I'm back from the machine shop on the ring road. They move machines about twice a year and feed them from a plug-in busway under the roof. They need a fusible bus plug: a fused three-pole switch in a steel box that plugs onto the duct and feeds one machine.

**Electrical.** 60 A continuous, 600 V, three-phase, on a supply that can deliver 10 kA. Class H fuses, 27 x 139.7 mm, changed without tools. The inspector wants 25 mm of air between phases at the fuses and 12.7 mm from live to earthed metal. With the switch off and the cover open, a 12 mm test finger must touch nothing live.

**Duct (fixed).** 163.5 mm over its upper and lower flanges, each 6.5 thick with front edges rounded to 2 mm, and 10 mm free behind them. Three bars, 6.35 thick at 20.6 pitch, midway between the flanges, gripped 32 mm in from the duct's face. Earth must connect before the phases.

**Room.** At most 600 mm along the duct, 310 mm high, and 200 mm out from the duct's face with the handle in any position. One electrician lifts it from a ladder: 12 kg at most.

**Use.** Switched from the floor by hook stick, which needs a 25 mm eye with 16 mm free behind it. Pull 130 N or less; people will heave with 200 N. 8,000 operations. Dry indoor hall.

**Safety.** The cover stays shut while on, and the switch can't be turned on with it open. Off and cover both take a 6 mm padlock. The plug must not go on or come off the duct while switched on.

**Wiring.** 1 1/2 in conduit (50.4 mm hole), 10 to 2 AWG.

**Business.** 1,500 a year, at a factory cost of 260 euros without fuses. The maker is a switchgear shop with no money for large dedicated tools, and assembly is by hand. Other ratings will follow in the same box.

**Design reasoning**

**What the duct and the stick demand**

The contacts must reach about 40 mm behind the box, and something earthed must get there first. The handle sees 200 N, which at an eye 106 mm from its shaft is 21 Nm. I hold the copper to 3.5 A/mm² for 60 A continuous.

**Fitting three 27 mm fuses behind bars 20.6 mm apart**

1. *Pole pitch 56 mm.* A fuse clip is 30.3 mm over its lips, so 56 leaves 25.7 mm between phases; 55 would leave 24.7 and fail. The conductors fan out from 20.6 to 56 between bars and switch.
2. *Everything in line: contacts, switch, fuses, lugs.* Fuses laid across the box would take 2 x 56 + 30 = 142 mm of its length, against 140 lying along it, and every conductor would have to turn a corner. In line, the box is 515 x 245 x 124, with 78 mm between the lugs and the end wall for bending cable.
3. *Staggered stabs.* Side by side, the sprung finger pairs would stand under 4 mm apart, too little for a wall and its clearances. The middle stab therefore sits 66 mm nearer the line end. Each is two 1.5 mm beryllium copper fingers riveted to a 3 mm copper post, in its own cell of a moulded block.

**Getting on and off the duct**

4. *Two hooks above, one guide below, 164 mm apart.* They reach 62 and 73 mm behind the box, the earth blade 49 and the stabs 42. The box is thus aligned and earthed before a phase touches. Hung by the hooks' lips, it stands 53 mm off the duct, so the stabs are 11 mm clear; it is then pushed 49 mm straight home.
5. *Three M6 clamp screws* run in behind the flanges. At ON the handle's plate covers the guide's screw, so a clamped plug can't be released under load.

**Blades that don't follow the hand**

6. *Double-break rotor.* A single-break knife needs a pivot that rubs while carrying 60 A. Instead, a moulded rotor carries three plain copper blades, 90 x 12 x 3, which turn 50 degrees into jaws at both ends. At OFF each end stands 13 mm clear, 26 mm a pole. Five slotted steel plates per pole split the line-side arc.
7. *A toggle between handle and rotor.* A handle fixed to the rotor would be simpler, but a slow pull would then draw a slow arc. Here a cam pushes a drive pin that compresses a spring from 84 to 66 mm, an estimated 175 to 335 N. The pin runs in a slot of the rotor's crank, so the blades stay still until 14 degrees past dead centre; then the spring throws them. It holds each end position with 175 N x 27 mm = 4.7 Nm.
8. *Forcing OFF, never ON.* The cam can push the pin 26 degrees past dead centre towards OFF, which moves stuck blades 12 degrees. Towards ON it gets only 10 past, short of the 14 that moves them, so a broken spring can't leave a hand-closed switch.
9. *A 5 mm frame behind the wall.* The 1.5 mm wall can't take the spring and the blows. At 5 mm the frame is (5/1.5)³ = 37 times as stiff. It carries the bush, the studs and a 14 mm stop post on a 17 mm foot.
10. *Handle underneath.* On the cover it would need a coupling that parts whenever the cover opens. The shaft sits 45 mm from the back, so at ON the eye reaches 45 + 105 + 22 = 172 mm from the back, 176 from the duct's face.

**Telling the truth, and locking**

11. The crank, not the handle, drives the pointer through a rocker, so it shows where the blades are. A beak on the pointer's lever enters a catch in the cover at ON. With the cover open, a sprung pawl drops into the drive disc and blocks switching on.
12. A hole in the handle meets one in a fixed lug only at OFF. The cover's latch has a 7 mm slot for its own padlock.

**Live metal that remains at OFF**

13. Stabs, line straps and line jaws stay live, so they lie in the block, in the switch base's chambers and under a screwed hood. The fuses are on the dead side. Switch base and load base are separate mouldings, so another rating can change one without the other, and the back has spare threaded collars for such bases.

**How 260 euros and small tools shape the pieces**

- *Box:* 1.5 mm steel, turret-punched and folded, with M5 collars formed in the sheet. A drawn shell would need the large die we can't buy. The box, ends and cover come to 0.46 m² x 1.5 mm x 7.85 = 5.4 kg; at 2.5 mm they would be 9 kg.
- *Ends, cover, brackets, levers, straps:* laser-cut, and folded where needed; no dedicated dies.
- *Fingers, jaws, clips, arc plates:* 6 to 15 per plug, 9,000 to 22,500 a year, so small press tools pay.
- *Block, two bases, hood, rotor:* compression-moulded glass-filled thermoset, with draft, and brass inserts for the terminal screws. The longest piece is the 210 mm rotor, so the moulds stay moderate.
- *Shafts, bushes, steel posts, studs:* turned from bar.
- *Lugs, springs, chute sides:* sawn from an extruded bar, coiled from wire, and laser-cut from fibre sheet.
- *Shared pieces:* one jaw serves six places, one lug four, and one outer strap turns over for the other side.
- *Bought:* fuses, hinges, inserts, screws, nuts, retaining clips, washers, rivets.

**Order of assembly**

1. Weld bush, stop post and studs to the frame; weld frame, brackets and ends to the box; paint.
2. Fit latch studs, clamp screws and earth blade.
3. Fit shaft with cam, the spring caged on its rod by a wire, then disc, pawl, rocker and crank. Clip the crank and draw the wire.
4. Join stab block, line straps and switch base on the bench; screw them in with the load base and earth lug.
5. Fit rotor and pin, load straps, lugs, clips, arc chutes and hood.
6. Fit latch, pointer, interlock lever and handle.
7. Press in the fuses and bolt on the cover.

**Check against the brief**

- 60 A: density met in the copper; its thinnest section, a strap at a screw hole, is 8.5 x 3 = 25.5 mm², or 2.4 A/mm². A jaw's two feet, 2 x 10.8 x 0.8 = 17.3 mm², are just under 3.5 A/mm², but in phosphor bronze, which conducts several times worse: their heating is to be worked out. Temperature rise to be tested.
- 10 kA: to be tested.
- 600 V: surface paths to be worked out, insulation to be tested.
- Fuses without tools: met; they pull out of sprung clips.
- Air between phases: met, 25.7 mm, or 25.2 with the clips hard against their screws; their bending tolerance must stay within the rest. To earth: not assured. It is 13.1 mm at a stab-block screw, but the play of M5 screws in 5.5 mm holes can take most of the 0.4 to spare, and tolerances the rest, so that screw must move outward.
- Test finger: to be tested.
- Duct fit: 0.25 mm play a side as drawn, which paint, folds and welds can use up; their tolerances are to be worked out. Grip: met, 36.5 mm behind the box, about 32 inside the duct's face. Earth first: the earth blade reaches 7 mm further than the stabs; to be tested on the duct.
- Length, cover shut: met, 532 mm over pointer screws and hinges. Height: met, 277 mm. Out from the duct: met, 176 mm.
- 12 kg: to be weighed; the skin leaves 6.6 kg for the rest.
- Stick eyes: 25 mm holes, met. Room behind: met only as drawn. The handle hangs 18.7 mm below the bare wall, because the ON eye passes the cover's rim and the OFF eye starts over a guard plate, and each takes 2.5 mm: 18.7 - 2.5 = 16.2 mm. Hung at 16.2 mm, it would leave the hook only 13.7. Paint and the cover's side play can take the 0.2 mm to spare, so it must hang lower still.
- Pull: **missed** from the floor. The worst is the OFF eye at pick-up, 4.7 Nm / 44 mm = 107 N, about 115 with friction, if pulled level; a stick sloping 28 degrees needs 115 / cos 28° = 130 N, and one from the floor slopes more. The OFF eye needs a longer arm, to be worked out and tested, together with the ON eye, at the steepest slope the stick will have.
- 200 N heave: to be tested; it puts 21 Nm / 23 mm = 910 N on the stop post.
- 8,000 operations: to be tested. The stop post takes a blow estimated at 8 kN, and its weld is the place to watch.
- Dry indoor hall: met; all steel pieces made here are painted, zinc-plated or blackened, and the bought screws, nuts and clips are to be ordered so.
- Cover shut at ON: met; at most 3.5 mm of play, 493 mm from the hinge, is 0.4 degrees. No switching on with it open: met, but the pawl's strength under a 200 N heave is to be tested.
- Padlocks: both fit, but locking off is **missed**: a jammed rotor lets the handle be locked at OFF with the blades turned only 12 of their 50 degrees and still touching the jaws, so the machine stays live. The crank must keep the padlock out until they are fully open; how is to be worked out.
- Not off while on: **missed**. A clamped plug is held, but nothing forces clamping first. Not on while on: **missed**. Nothing stops a closed plug being pushed onto the bars; it only can't be fully clamped. Either can burn the electrician, so at ON the crank must drive a bar out through the back and in behind the duct's flange, to block both ways, at the cost of another linkage. It stops a closed plug with the stabs at best 42 - (4 + 6.5 + 10) = 21.5 mm inside the duct's face; that the live bars start deeper is to be checked on the duct.
- Conduit and cable: met, 50.4 mm hole and 8.5 mm lug bores for 2 AWG, 7.4 mm stranded.
- Other ratings: prepared for by 12 spare collars in the back; their bases are still to be designed.
- 260 euros: not costed. Folded sheet, shared pieces and few press tools serve it.

The upright shaft also means the handle wants a stick; a hanging chain would pull the wrong way.

**Next, as the model below has none of these changes**

1. Design the bar and the padlock's block; no release without them.
2. Redraw the handle, longer in the arm and hung lower; this holds up release too.
3. Move the stab-block screw.

design.py (build123d, millimetres) builds the pieces and their assembly, and ends with product, the parts list, where each made piece names the folder of its shop programs. Its other words: bodies: what moves as one, the first standing still; joins: how the copies of a body hold; joints: a tree, each at 0 in the pose drawn; flexible: thin and springy; stops: copies that meet at the end of a range; followers: pushed along until they touch; springs: their two ends; order: each copy with the way it comes from, and how far; show: about six seconds of the product at work; stands: false if it is held, hung or bolted down; mounted: what a wall, door or bench holds; pushed: stays until it is moved on; bends: pressed aside as the other moves; part_of: the larger machine; seat: steadied by a rider; yearly: how many are made in a year; spec: the ratings, loads, sizes and flows of such a product; turn: leaves its place by turning; tools: tool points with their payload. Part 1 of 2:

FILE: design.py
"""Fusible busway plug, 60 A, 600 V, three poles; drawn shut and switched off."""
from math import atan2, cos, degrees, radians, sin, tan

from build123d import *


# Box. Its pieces are drawn lying on the back: x from the pointer end, y across from the handle wall, z up to the cover.
LENGTH, WIDTH, DEPTH = 515, 245, 124
SHEET, BRACKET, PLATE = 1.5, 2.5, 3
END_LAP, COVER_RIM, COVER_GAP = 16, 16, 1
WINDOW = [(-13, 143), (-13, 106), (-19, 106), (-19, 39), (-128, 39), (-128, 161), (-63, 161), (-63, 143)]
CONDUIT_AT, CONDUIT_D = (-420, 58), 50.4  # trade size 1 1/2 conduit
MID = 98  # middle pole, and the duct's centre line
SPARE_COLLARS = {18: (-147, -263), 27: (-298, -313, -338, -349)}  # for the bases of other ratings
SPARE_HOLES, SPARE_D = [(-30, 34), (-30, 25), (-40, 9), (-289.5, 71), (-289.5, 125), (-333, 80), (-333, 116), (-368, 76)], 3.8
COLLAR_THREAD, COLLAR_H = 5, 1.5  # extruded out of the back, and tapped
DUCT = 164  # hooks and guide slide over the flanges along the face of the maker's housing, 163.5 over both and 6.5 thick
HOOKS_X, HOOK_W, HOOK_TAB, HOOK_REACH, HOOK_BEND, FOOT = (-30.5, -356), 41, 14, 62, 2 * BRACKET, 25
GUIDE_X, GUIDE_W, ARM_X, ARM_LAP, ARM_REACH = -221, 38, -182, 25, 68
CLAMP_Z, CLAMP_D, CLAMP_L = -14, 6, 10  # a screw in the guide and in each hook is run in behind the duct's flange
GUARD_AT, GUARD_SIZE = (-8.5, 102), (25, 120)
HINGES_Y, HINGE_L, HINGE_W, HINGE_T, KNUCKLE, HINGE_PIN = (55, WIDTH - 55), 50, 30, 1.1, 4.6, 2.4
HINGE_Z, HINGE_HOLES, HINGE_EDGE, HINGE_SINK, HINGE_CLEAR = DEPTH + SHEET - COVER_RIM - 2, 34, 8.8, 5.5, 3.6

# Stabs
BAR_PITCH, STAB_W, FINGER_T = 20.6, 19, 1.5  # the fingers grip a 1/4 in bus bar
OUTER_X, MIDDLE_X, MIDDLE_SCREW_X, STRAP_Y = -100.5, -34.5, -57, 41
STAB_RIVET_Z, STAB_RIVETS = 5.5, 9
BLOCK_X, BLOCK_SPLIT, BLOCK_HALF, BLOCK_WALL, BLOCK_RIM = (-20, -126), -85, 57, 3, 10
BLOCK_SCREWS = [(-12.5, 97), (-134, 168), (-134, 25)]
EARTH_RIVET = (MIDDLE_X, 151)

# Poles
POLE_PITCH, TROUGH, TROUGH_WALL = 56, 37, 3.6
POLES = (-POLE_PITCH, 0, POLE_PITCH)
WALLS = [y + side * TROUGH / 2 for y in POLES for side in (-1, 1)]
FLOOR, SEAT, BARRIER, ROOF = 5.5, 19, 58, 84  # heights of the mouldings' floors, strap seats, fuse barriers and arc chambers
COPPER, STRAP_W = 3, 14
TOP = SEAT + COPPER
AXIS_X, AXIS_Z = -214, 45  # the pin in the top wall is put in line with the handle
BLADE_L, BLADE_W, ROTOR_SECTION, ROTOR_START, ROTOR_END, ROTOR_BORE = 90, 12, (13.5, 30), 23.5, 233, 14
ROTOR_R, BAFFLE_R, BAFFLE_T, BAFFLE_OFF, NOTCH_HALF = 20, 25, 3, 3.3, 21
JAW_AT, JAW_W, JAW_T, JAW_GAP, JAW_RIVETS, JAW_FEET = 38, 16, 0.8, 2.2, 24, 34
LINE_SCREW_X, RISER_X = -150, -276
FUSE_L, FERRULE_D, FERRULE_L = 139.7, 27, 20.6  # UL 248 class H, 60 A, 600 V
FUSE_PLAY, FUSE_RISE, CLIP_W, CLIP_T, CLIP_IN = 1, 20, 18, 1.2, 11.5
FUSE_X = RISER_X - COPPER / 2 - FUSE_PLAY - FUSE_L / 2
CLIPS_X = (FUSE_X + FUSE_L / 2 - CLIP_IN, FUSE_X - FUSE_L / 2 + CLIP_IN)
LUG_W, LUG_L, LUG_H, WIRE_D, WIRE_Z = 19, 16, 22, 8.5, 8  # takes 10 to 2 AWG
LUG_X = -CLIP_IN - FUSE_PLAY - LUG_L / 2
EARTH_LUG, PEG_D, PEG_H = (-395, 215), 5, 0.9
PEGS = [(EARTH_LUG[0] + LUG_X, EARTH_LUG[1] + side * (LUG_W + PEG_D + 0.6) / 2) for side in (-1, 1)]  # keep it from turning
BASE_X, LOAD_BASE_X = (-141, -313), (-367, -441)
BASE_SCREWS = [(x, side * y) for x, y in ((-185, 29.5), (-281, 27)) for side in (-1, 1)]
LOAD_SCREWS = [(x, side * 27) for x in (-375, -433) for side in (-1, 1)]
INSERT_D, INSERT_L, INSERT_PILOT = 8, 10, 7.3
CHUTE_X, CHUTE_L, CHUTE_W, FIBRE, TAB, TAB_PITCH, TAB_HEAD = -165, 30, 28, 1.5, 5, 16, (6.5, 1.4)
PLATES_Z = [57 + 4 * k for k in range(5)]
KEY_X, KEY_W, KEY_H = -172, 4, 16  # rib on which the line jaw and the chute's sides stand
SHIELD_X, SHIELD_T = (BLOCK_X[1] + 9, RISER_X - 1), 3
SHIELD_SCREWS = [(x, side * POLE_PITCH / 2) for x in (-150, -262) for side in (-1, 1)]

# Mechanism on the handle wall, about the shaft; angles at OFF, heights from the wall's outer face
SHAFT = Vector(AXIS_X, -AXIS_Z)
JOURNAL, FLATS, CAM_SEAT, CAM_FLATS, DISC_SEAT, CRANK_SEAT, PIN_D = 16, 10, 22, 16.5, 12, 8, 6
FLATS_ANGLE = 45  # turns the corners of the cam's hole away from the web beside its stop slot
RUN, PLAY = 0.1, 0.2  # play of a turned fit, and of a cut hole
BUSH_D, FLANGE_D, BUSH_TOP = 22, 32, 7
STAND_OFF = 18.5  # room for the stick's hook behind the handle's eyes, also over the guard plate and the cover's rim
FRAME_T = 5
FRAME = [(-34, 22), (22, 22), (129, -3), (151, -39), (142, -52), (112, -26), (36, -30), (10, -77), (-14, -77), (-43, -62), (-52, -45),
         (-146, -27), (-146, -9), (-135, 0), (-126, -14), (-34, -31)]
CAM_Z, ROD_Z, DISC_Z, CRANK_Z, SHAFT_TOP = 7.1, 12, 13.9, 17.7, 23
PIN_TOP = CRANK_Z + PLATE
CRANK_GROOVE_D, CRANK_CLIP_Z = 6, PIN_TOP + PLAY
DISC_R, PIN_R, STOP_R, STOP_ANGLE, STOP_D, STOP_FOOT_D, COLLAR_D, SPIGOT_D = 38, 28, 23, 286, 14, 17, 14, 8
HANDLE_SWING, ROTOR_SWING = 100, 50
PICK_UP, CARRY_OFF = 14, 26  # past dead centre: where the pin meets the crank, and how far the cam can force it towards OFF
DISC_SWING = 2 * (ROTOR_SWING + PICK_UP)
PIN_ANGLE = 180 - DISC_SWING / 2
POST_AT, POST_D, POST_HOLE = Vector(-135, 0), 22, 15
ROD_HEAD, ROD_EYE, ROD_PIN, ROD_L, ROD_W, SPRING_D, SPRING_WIRE, SEAT_T = 28, 17, 10, 138, 9.5, 16, 2.5, 2
PAWL_AT, PAWL_EYE, PAWL_TAIL, NOTCH_ANGLE, NOTCH_R, NOSE_W = Vector(-30, -54), Vector(0, -12), -40, 306, 32.5, 8
GROOVE_D, GROOVE_W, HOOK_RISE, STUD_TIP, RETURN_D, RETURN_WIRE = 4, 0.8, 4.5, 6.5, 7, 0.8
HANDLE_T, EYE_D, EYE_HOLE, WAVE_H = 4, 44, 25, 0.9
ON_EYE, RISER_EYE, OFF_EYE = (-101, 33), (71, 33), (62, -44)
PADLOCK_AT, PADLOCK_D, PADLOCK_W = Vector(-8, -50), 10, 22
HANDLE_Z = -STAND_OFF - PLAY - HANDLE_T
WASHER_T, BOLT_HEAD = 1.6, 4
LIFT = -HANDLE_Z + 2 * WASHER_T + BOLT_HEAD

# Pointer and latch on the end wall; heights from its outer face
HUB = Vector(-66.5, 113.5)
POINTER_T, POINTER_R, POINTER_TIP, POINTER_SCREW_R, POINTER_SCREW_ANGLE = 2, 25, 52, 13, 116
HUB_D, HUB_SPIGOT, HUB_TOP, LEVER_Z = 36, 10, 4.7, -28
BEAK_R, BEAK_W, CATCH_RISE, CATCH_W = 44, 7, 11, 17
LINK_PIN_R, LINK_D, LINK_SPIGOT, ROCKER_R = 57, 8, 5, 118
LINK_L, COUPLING_R, COUPLING_HOLE = 8, 13, (8.3, 6.5)  # two more link pins turn the rotor
LATCH_AT, LATCH_STOP, LATCH_EYE = Vector(-104.5, 108), Vector(8, 17.5), Vector(14, -12)
LATCH_Z, LATCH_SWING, LATCH_GAP, LATCH_SLOT_AT, LATCH_SLOT = -9.5, 15, 0.8, (-7.5, 123.5), (7, 26)


def polar(r, angle):
    return Vector(r * cos(radians(angle)), r * sin(radians(angle)))


def heading(v):
    return degrees(atan2(v.Y, v.X))


DRIVE_PIN = polar(PIN_R, PIN_ANGLE)
ROD_ANGLE = heading(POST_AT - DRIVE_PIN)
SPRING_L = (POST_AT - DRIVE_PIN).length - ROD_HEAD - POST_D / 2 - SEAT_T
RETURN_SPAN = (LATCH_STOP - LATCH_EYE).length
RETURN_HOOK = GROOVE_D / 2 + RETURN_WIRE
RETURN_L = RETURN_SPAN + 2 * RETURN_HOOK
LEVER_X = LEVER_Z + PLATE / 2
LINK_LINE = heading(Vector(LEVER_X, HUB.X) - SHAFT)
LINK_PIN, ROCKER_AT = polar(LINK_PIN_R, LINK_LINE - ROTOR_SWING / 2), polar(ROCKER_R, LINK_LINE)
ROCKER_ANGLE = heading(ROCKER_AT - LINK_PIN)
FINGER_AT = Vector((SHAFT + ROCKER_AT).Y + (LEVER_X - (SHAFT + ROCKER_AT).X) * tan(radians(ROCKER_ANGLE)), DISC_Z + PLATE / 2)
POINTER_ANGLE = heading(FINGER_AT - HUB) + 90
ROCKER_EYE, ROCKER_PULL = polar(15, -105), -25
STUDS = [ROCKER_AT, PAWL_AT, PAWL_AT + PAWL_EYE + Vector(RETURN_SPAN, 0), ROCKER_AT + ROCKER_EYE + polar(RETURN_SPAN, ROCKER_PULL)]
ROCKER_ANCHOR = ROCKER_EYE.rotate(Axis.Z, -ROCKER_ANGLE)
COUPLING_PINS, COUPLING_HOLES = ([polar(side * COUPLING_R, turn) for side in (-1, 1)] for turn in (0, ROTOR_SWING))
LATCH_STUDS = [LATCH_AT, LATCH_AT + LATCH_STOP]
UP = (Align.CENTER, Align.CENTER, Align.MIN)

# Turned pieces: the height where they start, then each step's diameter and upper end
BUSH = [WAVE_H - PLAY - STAND_OFF, (FLANGE_D, SHEET), (BUSH_D, BUSH_TOP)]
POINTER_BUSH = [0, (BUSH_D, SHEET), (FLANGE_D, SHEET + PLATE), (BUSH_D, -LEVER_Z - PLATE - PLAY)]
SPRING_POST = [0, (SPIGOT_D, SHEET), (POST_D, ROD_Z + 10)]
STOP_POST = [SHEET + 1, (SPIGOT_D, SHEET + FRAME_T), (STOP_FOOT_D, ROD_Z), (STOP_D, PIN_TOP)]
DRIVE_STUD = [CAM_Z, (PIN_D, ROD_Z - PLATE / 2), (ROD_PIN, DISC_Z), (PIN_D, PIN_TOP)]
LINK_STUD = [CRANK_Z - LINK_L, (LINK_D, CRANK_Z), (LINK_SPIGOT, CRANK_Z + PLATE)]
STUD = [SHEET + 1, (SPIGOT_D, SHEET + FRAME_T), (COLLAR_D, DISC_Z - RUN), (PIN_D, DISC_Z + PLATE + STUD_TIP)]
LATCH_STUD = [0, (4, SHEET), (COLLAR_D, -LATCH_Z - BRACKET - RUN), (PIN_D, -LATCH_Z + STUD_TIP)]
HANDLE_SHAFT = [HANDLE_Z + PLAY, (JOURNAL - RUN, CAM_Z), (CAM_SEAT, DISC_Z - RUN), (DISC_SEAT - RUN, CRANK_Z), (CRANK_SEAT - RUN, SHAFT_TOP)]
POINTER_SHAFT = [LEVER_Z + PLAY, (JOURNAL - RUN, PLAY), (HUB_D, HUB_TOP), (HUB_SPIGOT, HUB_TOP + POINTER_T)]
ROTOR_PIN = [ROTOR_END - ROTOR_BORE, (PIN_D - RUN, WIDTH + 0.5)]  # kept in the rotor's bore by its clip under the wall
ROTOR_CLIP_Z = WIDTH - SHEET - GROOVE_W - 0.5
THREAD_L, TAP_DRILL_L = 12, 15  # M6 in the shafts' ends


def walk(start, *legs):
    """Corners of a path, from each leg's length and heading."""
    points = [Vector(start)]
    for leg in legs:
        points.append(points[-1] + polar(*leg))
    return points


def both_sides(points):
    return [Vector(-Vector(p).X, Vector(p).Y) for p in points[::-1]] + [Vector(p) for p in points]


def bent(points, t, radius=None):
    """Section of a bent strip, from the corners and radii of its middle line."""
    with BuildSketch() as section:
        with BuildLine():
            FilletPolyline(*points, radius=radius or 1.5 * t)
        trace(line_width=t)
    return section.sketch


def patch(x0, x1, y0, y1):
    with BuildSketch() as area:
        with Locations(((x0 + x1) / 2, (y0 + y1) / 2)):
            Rectangle(abs(x1 - x0), abs(y1 - y0))
    return area.sketch


def outline(*points):
    with BuildSketch() as area:
        with BuildLine():
            Polyline(*points, close=True)
        make_face()
    return area.sketch


def arm(start, end, width):
    with BuildSketch() as area:
        SlotCenterPoint((Vector(start) + Vector(end)) / 2, end, width)
    return area.sketch


def arc_slot(r, start, swing, width):
    with BuildSketch() as area:
        with BuildLine(mode=Mode.PRIVATE):
            path = CenterArc((0, 0), r, start, swing)
        SlotArc(path, width)
    return area.sketch


def double_d(d, flats):
    with BuildSketch() as area:
        Circle(d / 2)
        Rectangle(d, flats, mode=Mode.INTERSECT)
    return area.sketch


def turned(steps, bore=0, grooves=(), edge=0.3):
    with BuildPart() as piece:
        z = steps[0]
        for d, top in steps[1:]:
            with Locations((0, 0, z)):
                Cylinder(d / 2, top - z, align=UP)
            z = top
        if edge:
            chamfer(piece.edges().sort_by(Axis.Z)[-1], edge)
        if bore:
            Hole(bore / 2)
        for z in grooves:
            with Locations((0, 0, z)):
                add(make_ring(GROOVE_D, PIN_D + 1, GROOVE_W), mode=Mode.SUBTRACT)
    return piece.part


def stud_grooves(face):
    """One for a DIN 6799 clip over the lever's face, and a wider one, of two cuts, for a spring's hook."""
    hook = face + HOOK_RISE - GROOVE_W / 2
    return face + PLAY, hook - PLAY, hook + PLAY


# Enclosure

SPARE_PLACES = [(x, side * y) for y, row in SPARE_COLLARS.items() for x in row for side in (-1, 1)]
COLLARS = [*BLOCK_SCREWS, EARTH_LUG, *[(x, MID + y) for x, y in BASE_SCREWS + LOAD_SCREWS + SPARE_PLACES]]


def channel():
    m = SHEET / 2
    with BuildPart() as box:
        with BuildSketch(Plane.YZ):
            add(bent([(m, DEPTH), (m, m), (WIDTH - m, m), (WIDTH - m, DEPTH)], SHEET))
        extrude(amount=-LENGTH)
        with BuildSketch():
            add(outline(*WINDOW))
            with Locations(*SPARE_HOLES):
                Circle(SPARE_D / 2)
            with Locations(EARTH_RIVET):
                Circle(4.2 / 2)
        extrude(amount=SHEET, mode=Mode.SUBTRACT)
        with BuildSketch(Plane.XZ):
            with Locations((AXIS_X, AXIS_Z)):
                Circle((FLANGE_D + PLAY) / 2)
                with Locations(POST_AT):
                    Circle((SPIGOT_D + PLAY) / 2)
        extrude(amount=-SHEET, mode=Mode.SUBTRACT)
        with BuildSketch(Plane.XZ.offset(-WIDTH)):
            with Locations(CONDUIT_AT):
                Circle(CONDUIT_D / 2)
            with Locations((AXIS_X, AXIS_Z)):
                Circle((PIN_D + PLAY) / 2)
        extrude(amount=SHEET, mode=Mode.SUBTRACT)
    return box.part


def make_box():
    with BuildPart() as box:
        add(channel())
        with Locations(*[(x, y, -COLLAR_H) for x, y in COLLARS]):
            Cylinder((COLLAR_THREAD + SHEET) / 2, COLLAR_H, align=UP)
            Hole(COLLAR_THREAD / 2)
        with Locations(*PEGS):  # half-sheared
            Cylinder(PEG_D / 2, SHEET + PEG_H, align=UP)
            Hole(PEG_D / 2, PEG_H)
    return box.part


def end_wall(side, holes):
    """Its laps point to side, and are spot welded inside the box."""
    x, y = side * SHEET / 2, 1.5 * SHEET
    with BuildPart() as wall:
        with BuildSketch(Plane.XY.offset(SHEET)):
            add(bent([(side * END_LAP, y), (x, y), (x, WIDTH - y), (side * END_LAP, WIDTH - y)], SHEET))
        extrude(amount=DEPTH - SHEET)
        with Locations((0, 0), (0, WIDTH)):  # clears the box's bends
            Box(3 * END_LAP, 8 * SHEET, 2 * SHEET, align=UP, mode=Mode.SUBTRACT)
        with BuildSketch(Plane.YZ):
            for y, z, d in holes:
                with Locations((y, z)):
                    Circle(d / 2)
        extrude(amount=side * SHEET, mode=Mode.SUBTRACT)
    return wall.part


def make_line_end():
    return end_wall(-1, [(HUB.Y, -HUB.X, BUSH_D + PLAY)] + [(p.Y, -p.X, 4.2) for p in LATCH_STUDS])


HINGE_SCREWS = [y + side * HINGE_HOLES / 2 for y in HINGES_Y for side in (-1, 1)]


def make_load_end():
    return end_wall(1, [(y, HINGE_Z - HINGE_EDGE, HINGE_CLEAR) for y in HINGE_SCREWS])


def make_hinge_pad():
    with BuildPart() as pad:
        with BuildSketch():
            RectangleRounded(HINGES_Y[1] - HINGES_Y[0] + HINGE_L, 18, 2)
            with Locations(*[(y - WIDTH / 2, 0) for y in HINGE_SCREWS]):
                Circle(HINGE_CLEAR / 2, mode=Mode.SUBTRACT)
        extrude(amount=BRACKET)
    return pad.part


def make_cover():
    half_l, half_w, rim = LENGTH / 2 + COVER_GAP, WIDTH / 2 + COVER_GAP, SHEET - COVER_RIM
    with BuildPart() as cover:
        for plane, half, reach in ((Plane.XZ, half_l, half_w), (Plane.YZ, half_w, half_l)):
            with BuildSketch(plane):
                add(bent(both_sides([(half + SHEET / 2, SHEET / 2), (half + SHEET / 2, rim)]), SHEET))
            extrude(amount=reach - SHEET - 1, both=True)
            with BuildSketch(plane):  # the rims run on past the reliefs, and close the corners
                for side in (-1, 1):
                    add(patch(side * half, side * (half + SHEET), rim, -SHEET - 1))
            extrude(amount=reach - PLAY, both=True)
        with Locations((LATCH_SLOT_AT[0] + LENGTH / 2, LATCH_SLOT_AT[1] - WIDTH / 2)):
            Box(*LATCH_SLOT, SHEET, align=UP, mode=Mode.SUBTRACT)
    return cover.part


def make_cover_catch():
    m, window = BRACKET / 2, -HUB.X + BEAK_R - 1.8 - DEPTH
    with BuildPart() as catch:
        with BuildSketch(Plane.YZ):
            add(bent([(m, window - 12), (m, -m), (FOOT, -m)], BRACKET))
        extrude(amount=CATCH_W / 2, both=True)
        with Locations((0, m, window)):
            Box(2 * PLATE, BRACKET, BEAK_W + 3.5, mode=Mode.SUBTRACT)
    return catch.part


def make_hook():
    """The middle finger hooks over the duct's rail; the outer two lead it on."""
    m = BRACKET / 2
    with BuildPart() as hook:
        with BuildSketch(Plane.YZ):
            add(bent(walk((-FOOT, -m), (FOOT + m, 0), (HOOK_REACH - 10, -90), (10, -60)), BRACKET, HOOK_BEND))
        extrude(amount=HOOK_W / 2, both=True)
        with BuildSketch(Plane.XZ):  # slits one thickness wide part the fingers
            add(patch(-HOOK_TAB / 2 - BRACKET, HOOK_TAB / 2 + BRACKET, -18, -2 * HOOK_REACH))
            add(arm((HOOK_TAB / 2 + 3, -22), (HOOK_TAB / 2 + 3, -38), 5))
        extrude(amount=FOOT, both=True, mode=Mode.SUBTRACT)
        with BuildSketch(Plane.YZ):
            add(bent([(-FOOT, -m), (m, -m), (m, m - HOOK_REACH), (-9.5, m - HOOK_REACH)], BRACKET, HOOK_BEND))
        extrude(amount=HOOK_TAB / 2, both=True)
        with Locations(Location((0, 0, CLAMP_Z), (90, 0, 0))):
            Hole(CLAMP_D / 2, BRACKET)  # M6
        for y, d in ((-10.5, 5), (-20, 3)):  # for the welding jig
            with Locations((0, y)):
                Hole(d / 2, BRACKET)
    return hook.part


def make_guide():
    m = BRACKET / 2
    with BuildPart() as guide:
        with BuildSketch(Plane.YZ):
            add(bent(walk((FOOT, -m), (FOOT + m, 180), (62, -90), (10, -105)), BRACKET, HOOK_BEND))
        extrude(amount=GUIDE_W / 2, both=True)
        with BuildSketch(Plane.XZ):
            with Locations((0, -36)):
                with GridLocations(24, 0, 2, 1):
                    SlotOverall(38, BRACKET, rotation=90)
            add(arm((-10, -45), (-10, -52), 6))
            with Locations((0, -47)):
                Circle(2)
            with Locations((0, CLAMP_Z)):
                Circle(CLAMP_D / 2)  # M6
        extrude(amount=BRACKET, mode=Mode.SUBTRACT)
    return guide.part


def flat_plate(length, width, corner):
    with BuildPart() as plate:
        with BuildSketch():
            RectangleRounded(length, width, corner)
        extrude(amount=BRACKET)
    return plate.part


def make_handle_guard():
    return flat_plate(GUIDE_W, ARM_LAP + ARM_REACH, 2)


def make_padlock_lug():
    """Its hole meets the handle's at OFF only, for a shackle of 6 to 8"""
    m, z = BRACKET / 2, 1 - STAND_OFF + BRACKET / 2
    with BuildPart() as lug:
        with BuildSketch(Plane.XZ):
            add(bent([(-FOOT - 20, -m), (-20, -m), (-20, z), (PADLOCK_W / 2, z)], BRACKET))
        extrude(amount=PADLOCK_W / 2, both=True)
        Hole(PADLOCK_D / 2)
    return lug.part


def make_end_guard():
    return flat_plate(*GUARD_SIZE, 6)


# Mechanism

def make_frame():
    """Takes the spring's thrust and the blows of the snap action, which the wall alone is too thin for."""
    with BuildPart() as frame:
        with BuildSketch() as shape:
            add(outline(*FRAME))
            fillet(shape.vertices(), FRAME_T)
        extrude(amount=FRAME_T)
        Hole((BUSH_D + PLAY) / 2)
        with Locations(polar(STOP_R, STOP_ANGLE), *STUDS):
            Hole((SPIGOT_D + PLAY) / 2)
        with Locations(POST_AT):
            Hole((POST_D + PLAY) / 2)
    return frame.part


def make_bush():
    return turned(BUSH, JOURNAL)


def make_pointer_bush():
    return turned(POINTER_BUSH, JOURNAL)


def make_spring_post():
    with BuildPart() as post:
        add(turned(SPRING_POST))
        with Locations(Location((0, 0, ROD_Z), (0, 90, 0))):
            Hole(POST_HOLE / 2)
    return post.part


def make_stop_post():
    return turned(STOP_POST)


def make_drive_pin():
    return turned(DRIVE_STUD)


def make_link_pin():
    return turned(LINK_STUD)


def make_stud():
    return turned(STUD, grooves=stud_grooves(DISC_Z + PLATE))


def make_latch_stud():
    with BuildPart() as stud:
        add(turned(LATCH_STUD, grooves=stud_grooves(-LATCH_Z)))
        add(dome(7, 1.6), rotation=(180, 0, 0))  # spun over outside the wall
    return stud.part


def make_rotor_pin():
    return turned(ROTOR_PIN, grooves=[ROTOR_CLIP_Z])


def flatted_shaft(steps, flats):
    with BuildPart() as shaft:
        add(turned(steps))
        for across, top in flats:
            with BuildSketch(Plane.XY.offset(steps[0])):
                Circle(HUB_D / 2)
                Rectangle(HUB_D, across, mode=Mode.SUBTRACT)
            extrude(amount=top - steps[0], mode=Mode.SUBTRACT)
        with Locations((0, 0, steps[0])):
            Hole(6 / 2, THREAD_L)
            Hole(5 / 2, TAP_DRILL_L)
    return shaft.part


HANDLE_FLATS = [(FLATS, HANDLE_Z + HANDLE_T), (CAM_FLATS, CAM_Z + PLATE + RUN)]
POINTER_FLATS = [(FLATS, LEVER_Z + PLATE)]
POINTER_SCREWS = [polar(side * POINTER_SCREW_R, POINTER_SCREW_ANGLE) for side in (-1, 1)]
HUB_HOLE = (6, 10)


def make_handle_shaft():
    with BuildPart() as shaft:
        add(flatted_shaft(HANDLE_SHAFT, HANDLE_FLATS))
        with Locations((0, 0, CRANK_CLIP_Z)):
            add(make_ring(CRANK_GROOVE_D, CRANK_SEAT, GROOVE_W), mode=Mode.SUBTRACT)
    return shaft.part


def make_pointer_shaft():
    with BuildPart() as shaft:
        add(flatted_shaft(POINTER_SHAFT, POINTER_FLATS))
        with Locations(*POINTER_SCREWS):
            Hole(4 / 2)  # M4
        with Locations((0, 0, HUB_TOP + POINTER_T)):
            Hole(HUB_HOLE[0] / 2, HUB_HOLE[1])
    return shaft.part


def make_handle():
    """The hook stick pulls the ON or OFF eye away from the duct. At ON the plate covers the clamp screw."""
    left, right, end = PADLOCK_AT.X - PADLOCK_W / 2, PADLOCK_AT.X + PADLOCK_W / 2, PADLOCK_AT.Y - PADLOCK_W / 2
    with BuildPart() as handle:
        with BuildSketch() as shape:
            add(outline((-59, 52), (-71, 35), (-101, 35), (-109, 14), (left, -20), (left, end), (right, end), (right, -24),
                        OFF_EYE, (82, -48), (84, 22), (71, 35), (41, 35), (29, 52)))
            fillet(shape.vertices(), 6)
            with Locations(ON_EYE, RISER_EYE, OFF_EYE):
                Circle(EYE_D / 2)
                Circle(EYE_HOLE / 2, mode=Mode.SUBTRACT)
            add(double_d(JOURNAL + RUN, FLATS + PLAY), rotation=FLATS_ANGLE, mode=Mode.SUBTRACT)
        extrude(amount=HANDLE_T)
        with Locations(PADLOCK_AT):
            Hole(PADLOCK_D / 2)
    return handle.part


def slotted_disc(swing, notch=0, post=STOP_D):
    """The stop post meets only the ends of its slot; notch is the room beside the pawl's nose."""
    room = 1
    short = degrees((room - PLAY) / 2 / STOP_R)
    with BuildSketch() as disc:
        Circle(DISC_R)
        add(arc_slot(STOP_R, STOP_ANGLE - swing + short, swing - 2 * short, post + room), mode=Mode.SUBTRACT)
        if notch:
            add(patch(NOTCH_R, DISC_R, -NOSE_W / 2 - notch, NOSE_W / 2 + 2).rotate(Axis.Z, NOTCH_ANGLE), mode=Mode.SUBTRACT)
    return disc.sketch


def make_handle_cam():
    """Pushes the drive pin, which runs ahead of it in the slot from dead centre to its stop."""
    with BuildPart() as cam:
        with BuildSketch():
            add(slotted_disc(HANDLE_SWING, post=STOP_FOOT_D))
            add(arc_slot(PIN_R, PIN_ANGLE - CARRY_OFF, DISC_SWING / 2, PIN_D + 2 * PLAY), mode=Mode.SUBTRACT)
            add(double_d(CAM_SEAT + PLAY, CAM_FLATS + PLAY), rotation=FLATS_ANGLE, mode=Mode.SUBTRACT)
        extrude(amount=PLATE)
    return cam.part


def make_drive_disc():
    with BuildPart() as disc:
        with BuildSketch():
            add(slotted_disc(DISC_SWING, notch=0.8))
        extrude(amount=PLATE)
        Hole(DISC_SEAT / 2)
        with Locations(DRIVE_PIN):
            Hole((PIN_D + PLAY) / 2)
    return disc.part


def make_rotor_crank():
    """Turns on the shaft, and stands still until the drive pin is past dead centre."""
    with BuildPart() as crank:
        with BuildSketch():
            add(slotted_disc(ROTOR_SWING, notch=1.2))
            add(arm(LINK_PIN * (DISC_R + 2) / LINK_PIN_R, LINK_PIN, 16))
            add(arc_slot(PIN_R, PIN_ANGLE, DISC_SWING - ROTOR_SWING, PIN_D + 2 * PLAY), mode=Mode.SUBTRACT)
        extrude(amount=PLATE)
        Hole(CRANK_SEAT / 2)
        with Locations(LINK_PIN, *COUPLING_PINS):
            Hole((LINK_SPIGOT + PLAY) / 2)
    return crank.part


def make_spring_rod():
    with BuildPart() as rod:
        with BuildSketch():
            Circle(ROD_EYE / 2)
            add(patch(0, ROD_HEAD, -ROD_EYE / 2, ROD_EYE / 2))
            add(arm((0, 0), (ROD_L - ROD_W / 2, 0), ROD_W))
        extrude(amount=PLATE / 2, both=True)
        Hole((ROD_PIN + PLAY) / 2)
        with Locations((ROD_HEAD + SPRING_L - PLATE / 2, 0)):  # a wire through it cages the spring for fitting
            Hole(PLATE / 2)
    return rod.part


def make_toggle_spring():
    return make_ring(SPRING_D - 2 * SPRING_WIRE, SPRING_D, SPRING_L)


def make_return_spring():
    """Pulls, by a hook at each end."""
    bore = RETURN_D - 2 * RETURN_WIRE
    ends = (0, RETURN_D / 2), (0, RETURN_L - RETURN_D / 2)
    with BuildPart() as coil:
        with BuildSketch(Plane.XZ):
            add(arm(*ends, RETURN_D))
            add(arm(*ends, bore), mode=Mode.SUBTRACT)
            add(patch(-RETURN_D, RETURN_D, RETURN_D, RETURN_L - RETURN_D), mode=Mode.SUBTRACT)
        extrude(amount=RETURN_WIRE / 2, both=True)
        with Locations((0, 0, RETURN_D)):
            add(make_ring(bore, RETURN_D, RETURN_L - 2 * RETURN_D))
    return coil.part


def make_pawl():
    """Its nose drops into the drive disc when the cover leaves its tail; the disc's push draws it in."""
    elbow = DISC_R + 20
    with BuildPart() as pawl:
        with BuildSketch():
            Circle(9)
            add(arm((0, 0), polar(elbow, NOTCH_ANGLE) - PAWL_AT, 11))
            add(arm((0, 0), (PAWL_TAIL, 4 - DEPTH - (SHAFT + PAWL_AT).Y), 8))
            add(arm((0, 0), PAWL_EYE, 12))
            with Locations(-PAWL_AT):
                add(patch(DISC_R + 3, elbow, -NOSE_W / 2, NOSE_W / 2).rotate(Axis.Z, NOTCH_ANGLE))
        extrude(amount=PLATE)
        Hole((PIN_D + PLAY) / 2)
        with Locations(PAWL_EYE):
            Hole(GROOVE_D / 2)
    return pawl.part


def make_rocker():
    """Carries the rotor's position to the pointer; its spring keeps the open rotor on its stop until the toggle throws it."""
    near, far = LINK_PIN_R - ROCKER_R, -(ROCKER_AT - LINK_PIN).length
    with BuildPart() as rocker:
        with BuildSketch():
            add(arm((far, 0), (0, 0), 16))
            add(outline((near, -8), (0, -12), (62, -4), (62, 4), (0, 12), (near, 8)))
            add(arm((56, 0), (83, 0), 8))
            add(arm((0, 0), ROCKER_ANCHOR, 12))
            add(arm((far - 0.5, 0), (near + 0.5, 0), LINK_D + 0.5), mode=Mode.SUBTRACT)
        extrude(amount=PLATE)
        Hole((PIN_D + PLAY) / 2)
        with Locations(ROCKER_ANCHOR):
            Hole(GROOVE_D / 2)
    return rocker.part


def make_interlock_lever():
    """The rocker lies in its fork; at ON its beak stands in the cover's catch."""
    reach, fork, spoke = 105, 11.5, 191
    with BuildPart() as lever:
        with BuildSketch():
            Circle(15)
            add(patch(-12.5, 12.5, 0, -reach))
            add(arm((0, 0), polar(BEAK_R - 2, spoke), 12))
            add(arc_slot(BEAK_R, spoke - 30, 30, BEAK_W))
            add(arm((0, 10 - reach), (0, -reach), fork), mode=Mode.SUBTRACT)
            add(double_d(JOURNAL + RUN, FLATS + PLAY), mode=Mode.SUBTRACT)
        extrude(amount=PLATE)
    return lever.part


def make_pointer():
    flank = degrees(atan2(POINTER_R, (POINTER_TIP**2 - POINTER_R**2) ** 0.5))
    with BuildPart() as pointer:
        with BuildSketch() as shape:
            with BuildLine():
                rim = CenterArc((0, 0), POINTER_R, -flank, 180 + 2 * flank)
                Polyline(rim @ 1, (0, -POINTER_TIP), rim @ 0)
            make_face()
            fillet(shape.vertices().sort_by(Axis.Y)[0], 1.5)
        extrude(amount=POINTER_T)
        Hole((HUB_SPIGOT + PLAY) / 2)
        with Locations(*POINTER_SCREWS):
            Hole(4.5 / 2)
    return pointer.part


def make_latch():
    """Hooks over the cover in line with its pivot; the cover pushes it aside by its ramp, and the slot takes a padlock."""
    nose = -(DEPTH + SHEET + LATCH_GAP) - LATCH_AT.X
    stop = (LATCH_STOP.length, heading(LATCH_STOP), LATCH_SWING)
    with BuildPart() as latch:
        with BuildSketch() as shape:
            add(outline((0, 3), (10, -2), (10, 18), (-47, 17), (-47, 4), (nose - 4, -1.5), (nose, -1.5), (nose, 3)))
            fillet(shape.vertices().group_by(Axis.X)[0], 7)
            Circle(9)
            add(arm((0, 0), LATCH_EYE, 12))
            add(arc_slot(*stop, PIN_D + 8))
            add(arc_slot(*stop, PIN_D + PLAY), mode=Mode.SUBTRACT)
            add(arm((-35, 8.5), (-28, 8.5), 7), mode=Mode.SUBTRACT)
        extrude(amount=BRACKET)
        Hole((PIN_D + PLAY) / 2)
        with Locations(LATCH_EYE):
            Hole(GROOVE_D / 2)
    return latch.part


# Insulators, about the middle pole

STAB_SCREWS = [(OUTER_X, -STRAP_Y), (MIDDLE_SCREW_X, 0), (OUTER_X, STRAP_Y)]
CELL_END, MIDDLE_CELL_END = BLOCK_HALF - BLOCK_WALL, 30
BASE_INSERTS = [(x, y) for x in (LINE_SCREW_X, CLIPS_X[0]) for y in POLES]
LOAD_INSERTS = [(CLIPS_X[1], y) for y in POLES]


def core_pin():
    with BuildPart() as pin:
        with BuildSketch():
            Circle(INSERT_PILOT / 2)
        extrude(amount=-INSERT_L - 2, taper=0.6)
    return pin.part


def stab_cells():
    """One for each stab, one for a neutral that isn't fitted, and one for the earth blade."""
    near, far, half = BLOCK_X[0] - BLOCK_WALL, BLOCK_X[1] + BLOCK_WALL, (BAR_PITCH - BLOCK_WALL) / 2
    with BuildPart() as cells:
        with BuildSketch(Plane.XY.offset(-BLOCK_RIM)):
            for side in (-1, 1):
                add(patch(BLOCK_SPLIT - BLOCK_WALL, far, side * (half + BLOCK_WALL), side * CELL_END))
            add(patch(near, far, -half, half))
            add(patch(near, BLOCK_SPLIT, 0, MIDDLE_CELL_END))
            add(patch(near, BLOCK_SPLIT, -half - BLOCK_WALL, -BLOCK_HALF - 2))
            add(patch(near, BLOCK_SPLIT, MIDDLE_CELL_END + BLOCK_WALL, BLOCK_HALF + 6))
        extrude(amount=BLOCK_RIM + TOP, taper=1)
        with Locations(*[Location((x, y, TOP), (180, 0, 0)) for x, y in STAB_SCREWS]):
            add(core_pin())
    return cells.part


def make_stab_block():
    near, far = BLOCK_X
    with BuildPart() as block:
        with BuildSketch(Plane.XY.offset(SHEET)) as flange:
            add(patch(near + 14, far - 14, -80, 76))
            fillet(flange.vertices(), 6)
        extrude(amount=FLOOR - SHEET, taper=1)
        with BuildSketch(Plane.XY.offset(FLOOR)) as body:
            add(patch(near, far, -BLOCK_HALF - 5, BLOCK_HALF + 9))
            fillet(body.vertices(), BLOCK_WALL)
        extrude(amount=TOP + BLOCK_WALL - FLOOR, taper=1)
        with BuildSketch(Plane.XY.offset(SHEET)):  # the rim that stands out of the box
            add(patch(BLOCK_SPLIT + 1, far, -BLOCK_HALF, BLOCK_HALF))
            add(patch(near, far, -(BAR_PITCH + BLOCK_WALL) / 2 - 1, MIDDLE_CELL_END + BLOCK_WALL + 1))
        extrude(amount=-SHEET - BLOCK_RIM, taper=1)
        with BuildSketch(Plane.XY.offset(TOP + BLOCK_WALL)):
            with Locations(*STAB_SCREWS):
                Circle(INSERT_D)
        extrude(amount=INSERT_L + 2, taper=1)
        add(stab_cells(), mode=Mode.SUBTRACT)
        with BuildSketch(Plane.XY.offset(TOP + BLOCK_WALL)):  # ways out for the straps
            with Locations(*[(far + 2, y) for _, y in STAB_SCREWS]):
                Rectangle(8, STRAP_W + 1.2)
        extrude(amount=-BLOCK_WALL - COPPER - 0.3, taper=3, mode=Mode.SUBTRACT)
        with Locations(*[(x, y - MID) for x, y in BLOCK_SCREWS]):
            Hole(5.5 / 2)
    return block.part


def pole_base(ends, seats, ribs, inserts, screws):
    """A floor with a trough for each pole, seats for the copper, and cross ribs (x, width, top)."""
    half = POLE_PITCH + TROUGH / 2 + 2.5
    with BuildPart() as base:
        with BuildSketch(Plane.XY.offset(SHEET)) as floor:
            add(patch(*ends, -half, half))
            fillet(floor.vertices(), 2)
        extrude(amount=FLOOR - SHEET, taper=1)
        with BuildSketch(Plane.XY.offset(FLOOR)):
            with Locations(*[(sum(ends) / 2, y + side * TROUGH / 2) for y in POLES for side in (-1, 1)]):
                Rectangle(ends[0] - ends[1] - 4, TROUGH_WALL)
        extrude(amount=BARRIER - FLOOR, taper=0.6)
        with BuildSketch(Plane.XY.offset(FLOOR)):
            add([patch(*seat, y - 6.5, y + 6.5) for seat in seats for y in POLES])
            with Locations(*inserts):
                Circle(INSERT_D)
        extrude(amount=SEAT - FLOOR, taper=1)
        for x, width, top in ribs:
            with BuildSketch(Plane.XY.offset(FLOOR)):
                with Locations(*[(x, y) for y in POLES]):
                    Rectangle(width, TROUGH)
            extrude(amount=top - FLOOR, taper=0.6)
        with Locations(*[(x, y, SEAT) for x, y in inserts]):
            add(core_pin(), mode=Mode.SUBTRACT)
        with Locations(*screws):
            Hole(5.5 / 2)
    return base.part


CLIP_RIB = CLIP_W / 2 + KEY_W / 2  # this rib keeps clip and strap from turning


def make_switch_base():
    """A chamber for each pole; slots in its ribs line the straps and jaws up with the blades."""
    rib, front, rear = CLIPS_X[0] - CLIP_RIB, BASE_X[0] - 2, SHIELD_X[1] + SHIELD_T + PLAY
    seats = [(LINE_SCREW_X, LINE_SCREW_X - 10), (RISER_X, rib)]
    ribs = [(KEY_X, KEY_W, FLOOR + KEY_H), (RISER_X + 1, KEY_W, TOP + 10), (rib + 3, KEY_W, FLOOR + KEY_H), (rib, KEY_W, TOP + 2)]
    with BuildPart() as base:
        add(pole_base(BASE_X, seats, ribs, BASE_INSERTS, BASE_SCREWS))
        with BuildSketch(Plane.XY.offset(SEAT)):
            add([patch(front, rib + KEY_W / 2, y - (STRAP_W + PLAY) / 2, y + (STRAP_W + PLAY) / 2) for y in POLES])
        extrude(amount=KEY_H, taper=-0.6, mode=Mode.SUBTRACT)
        with BuildSketch(Plane.XY.offset(FLOOR)):  # the wall beside the earthed mechanism is high all along
            add([patch(front, rear if k else BASE_X[1] + 2, y - TROUGH_WALL / 2, y + TROUGH_WALL / 2) for k, y in enumerate(WALLS)])
        extrude(amount=ROOF - FLOOR, taper=0.6)
        with BuildSketch(Plane.XY.offset(FLOOR)):
            with Locations(*SHIELD_SCREWS):
                Rectangle(12, POLE_PITCH - TROUGH)
        extrude(amount=ROOF - FLOOR, taper=0.6)
        with Locations(*[(x, y, ROOF) for x, y in SHIELD_SCREWS]):
            Hole(4.1 / 2, 15)  # ST4.8 in a thermoset
        with BuildSketch(Plane.XZ) as notch:  # for the rotor
            with Locations((AXIS_X, AXIS_Z)):
                add(outline(*both_sides([(NOTCH_HALF, -NOTCH_HALF), (NOTCH_HALF + 1, AXIS_Z)])))
            fillet(notch.vertices().group_by(Axis.Y)[0], 15)
        extrude(amount=2 * POLE_PITCH, both=True, mode=Mode.SUBTRACT)
    return base.part


def make_load_base():
    rib = CLIPS_X[1] + CLIP_RIB
    return pole_base(LOAD_BASE_X, [(rib, CLIPS_X[1] + LUG_X - LUG_L / 2)], [(rib, KEY_W, TOP + 2)], LOAD_INSERTS, LOAD_SCREWS)


BLADE_PLACES = [Pos(0, 0, MID + y) for y in POLES]


def rotor_moulding():
    """Moulded round the three blades; its discs close the notches of the base's walls, and rest on these."""
    narrow, wide = ROTOR_SECTION
    with BuildPart() as rotor:
        with BuildSketch(Plane.XZ):
            with Locations(*[(0, MID + y + BAFFLE_OFF) for y in WALLS]):
                Rectangle(2 * BAFFLE_R + 2, BAFFLE_T)
        extrude(amount=BAFFLE_R + 1, both=True, taper=0.6)
        Cylinder(BAFFLE_R, ROTOR_END, align=UP, mode=Mode.INTERSECT)
        with BuildSketch(Plane.XZ):
            add(patch(-narrow / 2, narrow / 2, ROTOR_START + 2, ROTOR_END))
        extrude(amount=wide / 2, both=True, taper=0.6)
        with BuildPart():  # hub for the crank's pins
            with BuildSketch(Plane.XZ):
                add(patch(-BAFFLE_R, BAFFLE_R, ROTOR_START, ROTOR_START + 11))
            extrude(amount=BAFFLE_R, both=True, taper=0.6)
            Cylinder(ROTOR_R, ROTOR_END, align=UP, mode=Mode.INTERSECT)
    return rotor.part


def make_rotor():
    with BuildPart() as rotor:
        add(rotor_moulding())
        with Locations(*BLADE_PLACES):
            add(make_blade(), mode=Mode.SUBTRACT)
        with Locations(*[(at.X, at.Y, ROTOR_START) for at in COUPLING_HOLES]):
            Hole(COUPLING_HOLE[0] / 2, COUPLING_HOLE[1])
        with Locations((0, 0, ROTOR_END)):
            Hole(PIN_D / 2, ROTOR_BORE)
    return rotor.part


def make_arc_plate(head=TAB_HEAD):
    """Its tabs are staked outside the fibre sides."""
    with BuildPart() as plate:
        with BuildSketch():
            RectangleRounded(CHUTE_L, CHUTE_W, 1)
            with GridLocations(TAB_PITCH, 0, 2, 1):
                Rectangle(TAB, CHUTE_W + 2 * FIBRE)
            with GridLocations(TAB_PITCH, CHUTE_W + 2 * FIBRE + head[1], 2, 2):
                Rectangle(*head)
            add(arm((-CHUTE_L, 0), (-4, 0), COPPER + 4), mode=Mode.SUBTRACT)
        extrude(amount=SHEET / 2, both=True)
    return plate.part


def make_chute_side():
    """Stands astride a rib of the base; the shield holds it down."""
    with BuildPart() as side:
        with BuildSketch() as shape:
            add(patch(-CHUTE_L / 2, CHUTE_L / 2, FLOOR, ROOF - PLAY))
            fillet(shape.vertices().group_by(Axis.Y)[-1], 3)
            with Locations((KEY_X - CHUTE_X, FLOOR)):
                Rectangle(KEY_W + PLAY + RUN, 2 * KEY_H + 1, mode=Mode.SUBTRACT)
            with Locations(*[(x, z) for x in (-TAB_PITCH / 2, TAB_PITCH / 2) for z in PLATES_Z]):
                Rectangle(TAB + PLAY, SHEET + PLAY, mode=Mode.SUBTRACT)
        extrude(amount=FIBRE / 2, both=True)
    return side.part


def make_line_shield():
    """Shuts in the straps and jaws, which stay live at OFF; each pole vents towards the line end."""
    (front, rear), half, skirt = SHIELD_X, WALLS[-1] + SHIELD_T / 2, FLOOR + 7
    with BuildPart() as shield:
        with BuildSketch(Plane.XY.offset(ROOF)):  # tongues fill the walls' notches; two more keep the rotor on its seat
            with Locations(*[(AXIS_X, y) for y in (*WALLS, WALLS[1] + 6.3, WALLS[3] + 6.3)]):
                Rectangle(2 * NOTCH_HALF, SHIELD_T)
        extrude(amount=AXIS_Z + 12 - ROOF, taper=0.6)
        with Locations((AXIS_X, 0, AXIS_Z)):
            Cylinder(NOTCH_HALF, WIDTH, rotation=(90, 0, 0), mode=Mode.SUBTRACT)
        with BuildSketch(Plane.XY.offset(ROOF)):  # skirts, and baffles between the straps
            add(patch(front, front - SHIELD_T, -half, half))
            add([patch(front, BASE_X[0] - 1.5, y - SHIELD_T / 2, y + SHIELD_T / 2) for y in (WALLS[0], *WALLS[2:4], WALLS[-1])])
            with Locations(*[(front, y) for _, y in STAB_SCREWS]):
                Rectangle(3 * SHIELD_T, 5, mode=Mode.SUBTRACT)
        extrude(amount=skirt - ROOF, taper=0.6)
        with BuildSketch(Plane.XY.offset(FLOOR)):  # astride the stab block
            add(patch(BLOCK_X[0], BLOCK_X[1] - 1, -BLOCK_HALF - 10, BLOCK_HALF + 10))
        extrude(amount=TOP + BLOCK_WALL + 0.5 - FLOOR, taper=1, mode=Mode.SUBTRACT)
        with BuildSketch(Plane.XY.offset(ROOF)):  # lip over the load straps
            add(patch(rear, rear + SHIELD_T, WALLS[0] + 2, half))
        extrude(amount=2 * AXIS_Z - SEAT + 0.5 - ROOF, taper=1)
        with BuildSketch(Plane.XY.offset(ROOF)) as roof:
            add(patch(front + 1, rear - 1, -half, half))
            fillet(roof.vertices(), 1)
        extrude(amount=SHIELD_T)
        with Locations(*SHIELD_SCREWS):
            Hole(5.2 / 2)
    return shield.part


# Conductors

def make_stab_finger():
    """Of mill-hardened strip, drawn free: the bar spreads it by 1.1."""
    with BuildPart() as finger:
        with BuildSketch(Plane.YZ):
            path = walk(((COPPER + FINGER_T) / 2, STAB_RIVET_Z + 6.5), (15, -90), (28, -78), (8.5, -140), (7, -55))
            add(bent(path, FINGER_T, 2.5 * FINGER_T))
        extrude(amount=STAB_W / 2, both=True)
        add(stab_rivet_holes(), mode=Mode.SUBTRACT)
    return finger.part


def stab_rivet_holes():
    with BuildPart() as holes:
        with Locations(*[(side * STAB_RIVETS / 2, 0, STAB_RIVET_Z) for side in (-1, 1)]):
            Cylinder(3.2 / 2, 3 * COPPER, rotation=(90, 0, 0))
    return holes.part


def stab_post(toe):
    """The toe ends at the cell's wall, which keeps it from turning."""
    with BuildPart() as post:
        with BuildSketch(Plane.YZ):
            add(bent([(0, STAB_RIVET_Z - 6.5), (0, SEAT - COPPER / 2), (toe, SEAT - COPPER / 2)], COPPER))
        extrude(amount=STAB_W / 2, both=True)
        add(stab_rivet_holes(), mode=Mode.SUBTRACT)
    return post.part


def make_outer_post():
    with BuildPart() as post:
        add(stab_post(CELL_END - BAR_PITCH - 0.8))
        with Locations((0, STRAP_Y - BAR_PITCH)):
            Hole(5.5 / 2)
    return post.part


def make_middle_post():
    x, toe = MIDDLE_SCREW_X - MIDDLE_X, MIDDLE_CELL_END - 0.8
    with BuildPart() as post:
        add(stab_post(toe))
        with BuildSketch(Plane.XY.offset(SEAT)):
            add(patch(0, x, toe - STRAP_W, toe))
            add(patch(x - 8, x + 8, -STRAP_W / 2, toe))
        extrude(amount=-COPPER)
        with Locations((x, 0)):
            Hole(5.5 / 2)
    return post.part


def line_strap(start, step):
    """From a stab's screw to the jaw, about the pole's centre line."""
    jaw = AXIS_X + JAW_AT
    with BuildPart() as strap:
        with BuildSketch():
            if step:
                knee = LINE_SCREW_X + 1  # keeps it clear of the stab block's earthed screws
                add(bent([(start + STAB_W / 2, -step), (knee + step, -step), (knee, 0), (jaw - JAW_FEET / 2, 0)], STRAP_W, 9))
            else:
                add(patch(MIDDLE_X + STAB_W / 2, jaw - JAW_FEET / 2, -STRAP_W / 2, STRAP_W / 2))
        extrude(amount=COPPER / 2, both=True)
        with Locations((start, -step), (LINE_SCREW_X, 0)):
            Hole(5.5 / 2)
        with Locations((jaw - JAW_RIVETS / 2, 0), (jaw + JAW_RIVETS / 2, 0)):
            Hole(3.2 / 2)
    return strap.part


def make_outer_strap():
    return line_strap(OUTER_X, POLE_PITCH - STRAP_Y)


def make_middle_strap():
    return line_strap(MIDDLE_SCREW_X, 0)


def make_load_strap():
    """Hangs the load jaw over the blade, and stops the fuse's end."""
    jaw, high, low = AXIS_X - JAW_AT, 2 * AXIS_Z - TOP + COPPER / 2, SEAT + COPPER / 2
    with BuildPart() as strap:
        with BuildSketch(Plane.XZ):
            add(bent([(jaw + JAW_FEET / 2, high), (RISER_X, high), (RISER_X, low), (CLIPS_X[0] - CLIP_W / 2, low)], COPPER))
        extrude(amount=STRAP_W / 2, both=True)
        with Locations((CLIPS_X[0], 0, low)):
            Hole(5.5 / 2)
        with Locations((jaw - JAW_RIVETS / 2, 0, high), (jaw + JAW_RIVETS / 2, 0, high)):
            Hole(3.2 / 2)
    return strap.part


def make_jaw():
    """Four greased fingers, riveted by two feet outside them. The blade spreads each by 1.3, of which 0.4 is drawn"""
    wide, waist, corner = 7.5, (JAW_GAP + JAW_T) / 2, 2.5 * JAW_T
    with BuildPart() as jaw:
        with BuildSketch(Plane.YZ):
            add(bent(both_sides([(wide, JAW_T / 2), (wide, 7), (waist, 20), (waist, 23.5), (4, 29)]), JAW_T, corner))
        extrude(amount=JAW_FEET, both=True)
        with BuildSketch():
            RectangleRounded(JAW_FEET, 2 * (wide - corner) - PLAY, corner)
            Rectangle(JAW_W, 3 * wide)
        extrude(amount=JAW_FEET, both=True, mode=Mode.INTERSECT)
        with Locations(*[(side * JAW_W, 0, JAW_T) for side in (-1, 1)]):
            Box(JAW_W, 3 * wide, JAW_FEET, align=UP, mode=Mode.SUBTRACT)
        with Locations((0, 0, 10)):
            Box(1, 3 * wide, JAW_FEET, align=UP, mode=Mode.SUBTRACT)
        with GridLocations(JAW_RIVETS, 0, 2, 1):
            Hole(3.2 / 2, JAW_T)
    return jaw.part


def make_blade():
    with BuildPart() as blade:
        with BuildSketch():
            SlotOverall(BLADE_L, BLADE_W)
        extrude(amount=COPPER / 2, both=True)
        Hole(3 / 2)  # keys it in the rotor
    return blade.part


def make_fuse_clip():
    """Drawn as it sits on a 1 1/16 in ferrule."""
    belly, corner, slope = (FERRULE_D + CLIP_T) / 2, 2.5 * CLIP_T, 20
    widest = Vector(belly / cos(radians(slope)), FUSE_RISE)
    side = [(13.5, CLIP_T / 2), widest - polar(9, 90 - slope), *walk(widest, (7, 90 + slope), (4, 60))]
    radii = [corner, corner, belly, corner]
    with BuildPart() as clip:
        with BuildSketch(Plane.YZ):
            add(bent(both_sides(side), CLIP_T, radii[::-1] + radii))
        extrude(amount=CLIP_W / 2, both=True)
        Hole(5.5 / 2, CLIP_T)
    return clip.part


def lug_section():
    with BuildSketch() as section:
        add(patch(LUG_X, CLIP_W / 2, 0, COPPER))
        add(patch(LUG_X - LUG_L / 2, LUG_X + LUG_L / 2, 0, LUG_H))
        fillet(section.vertices(), 0.8)
    return section.sketch


def make_lug():
    with BuildPart() as lug:
        with BuildSketch(Plane.XZ):
            add(lug_section())
        extrude(amount=LUG_W / 2, both=True)
        with Locations((LUG_X, 0, WIRE_Z)):
            Cylinder(WIRE_D / 2, LUG_L + 2, rotation=(0, 90, 0), mode=Mode.SUBTRACT)
            Cylinder(8 / 2, LUG_H, align=UP, mode=Mode.SUBTRACT)  # M8
        Hole(5.5 / 2)
    return lug.part


def make_earth_blade():
    """Leaves the box along the window's edge, and rubs the duct before the stabs touch."""
    z = SHEET + FINGER_T / 2
    root = WINDOW[0][1] - EARTH_RIVET[1] - 2.5 * FINGER_T
    with BuildPart() as blade:
        with BuildSketch(Plane.YZ):
            add(bent([(7, z), *walk((root, z), (12, -90), (32, -96), (8, -65))], FINGER_T, 2.5 * FINGER_T))
        extrude(amount=STAB_W / 2 - 1, both=True)
        Hole(4.2 / 2)
    return blade.part


# Bought parts

def make_ring(bore, d, height):
    with BuildPart() as ring:
        Cylinder(d / 2, height, align=UP)
        Hole(bore / 2)
    return ring.part

def dome(d, height):
    with BuildPart() as head:
        with BuildSketch(Plane.XZ):
            with BuildLine():
                TangentArc((0, height), (d / 2, 0), tangent=(1, 0))
                Polyline((d / 2, 0), (0, 0), (0, height))
            make_face()
        revolve(axis=Axis.Z)
    return head.part


def make_rivet(d, grip, set_head=True):
    with BuildPart() as rivet:
        add(dome(1.75 * d, 0.6 * d))
        with Locations((0, 0, -grip)):
            Cylinder(d / 2, grip, align=UP)
            if set_head:
                add(dome(1.75 * d, 0.6 * d), rotation=(180, 0, 0))
    return rivet.part


def make_pan_screw(d, length, head, high, point=0):
    with BuildPart() as screw:
        add(turned([point - length, (d, 0), (head, high)], edge=0))
        fillet(screw.edges().sort_by(Axis.Z)[-1], high / 2)
        with Locations((0, 0, high)):
            for turn in (0, 90):
                Box(d, d / 5, high, rotation=(0, 0, turn), mode=Mode.SUBTRACT)
        if point:
            with Locations((0, 0, -length)):
                Cone(0.5, d / 2, point, align=UP)
    return screw.part


def hexagon(flats, height):
    with BuildPart() as prism:
        with BuildSketch():
            RegularPolygon(flats / 2, 6, major_radius=False)
        extrude(amount=height)
    return prism.part


def make_shaft_bolt():
    with BuildPart() as bolt:
        add(hexagon(10, BOLT_HEAD))
        add(turned([-12, (6, 0)], edge=0))
    return bolt.part


def make_nut(d, flats, height):
    with BuildPart() as nut:
        add(hexagon(flats, height))
        Hole(d / 2)
    return nut.part
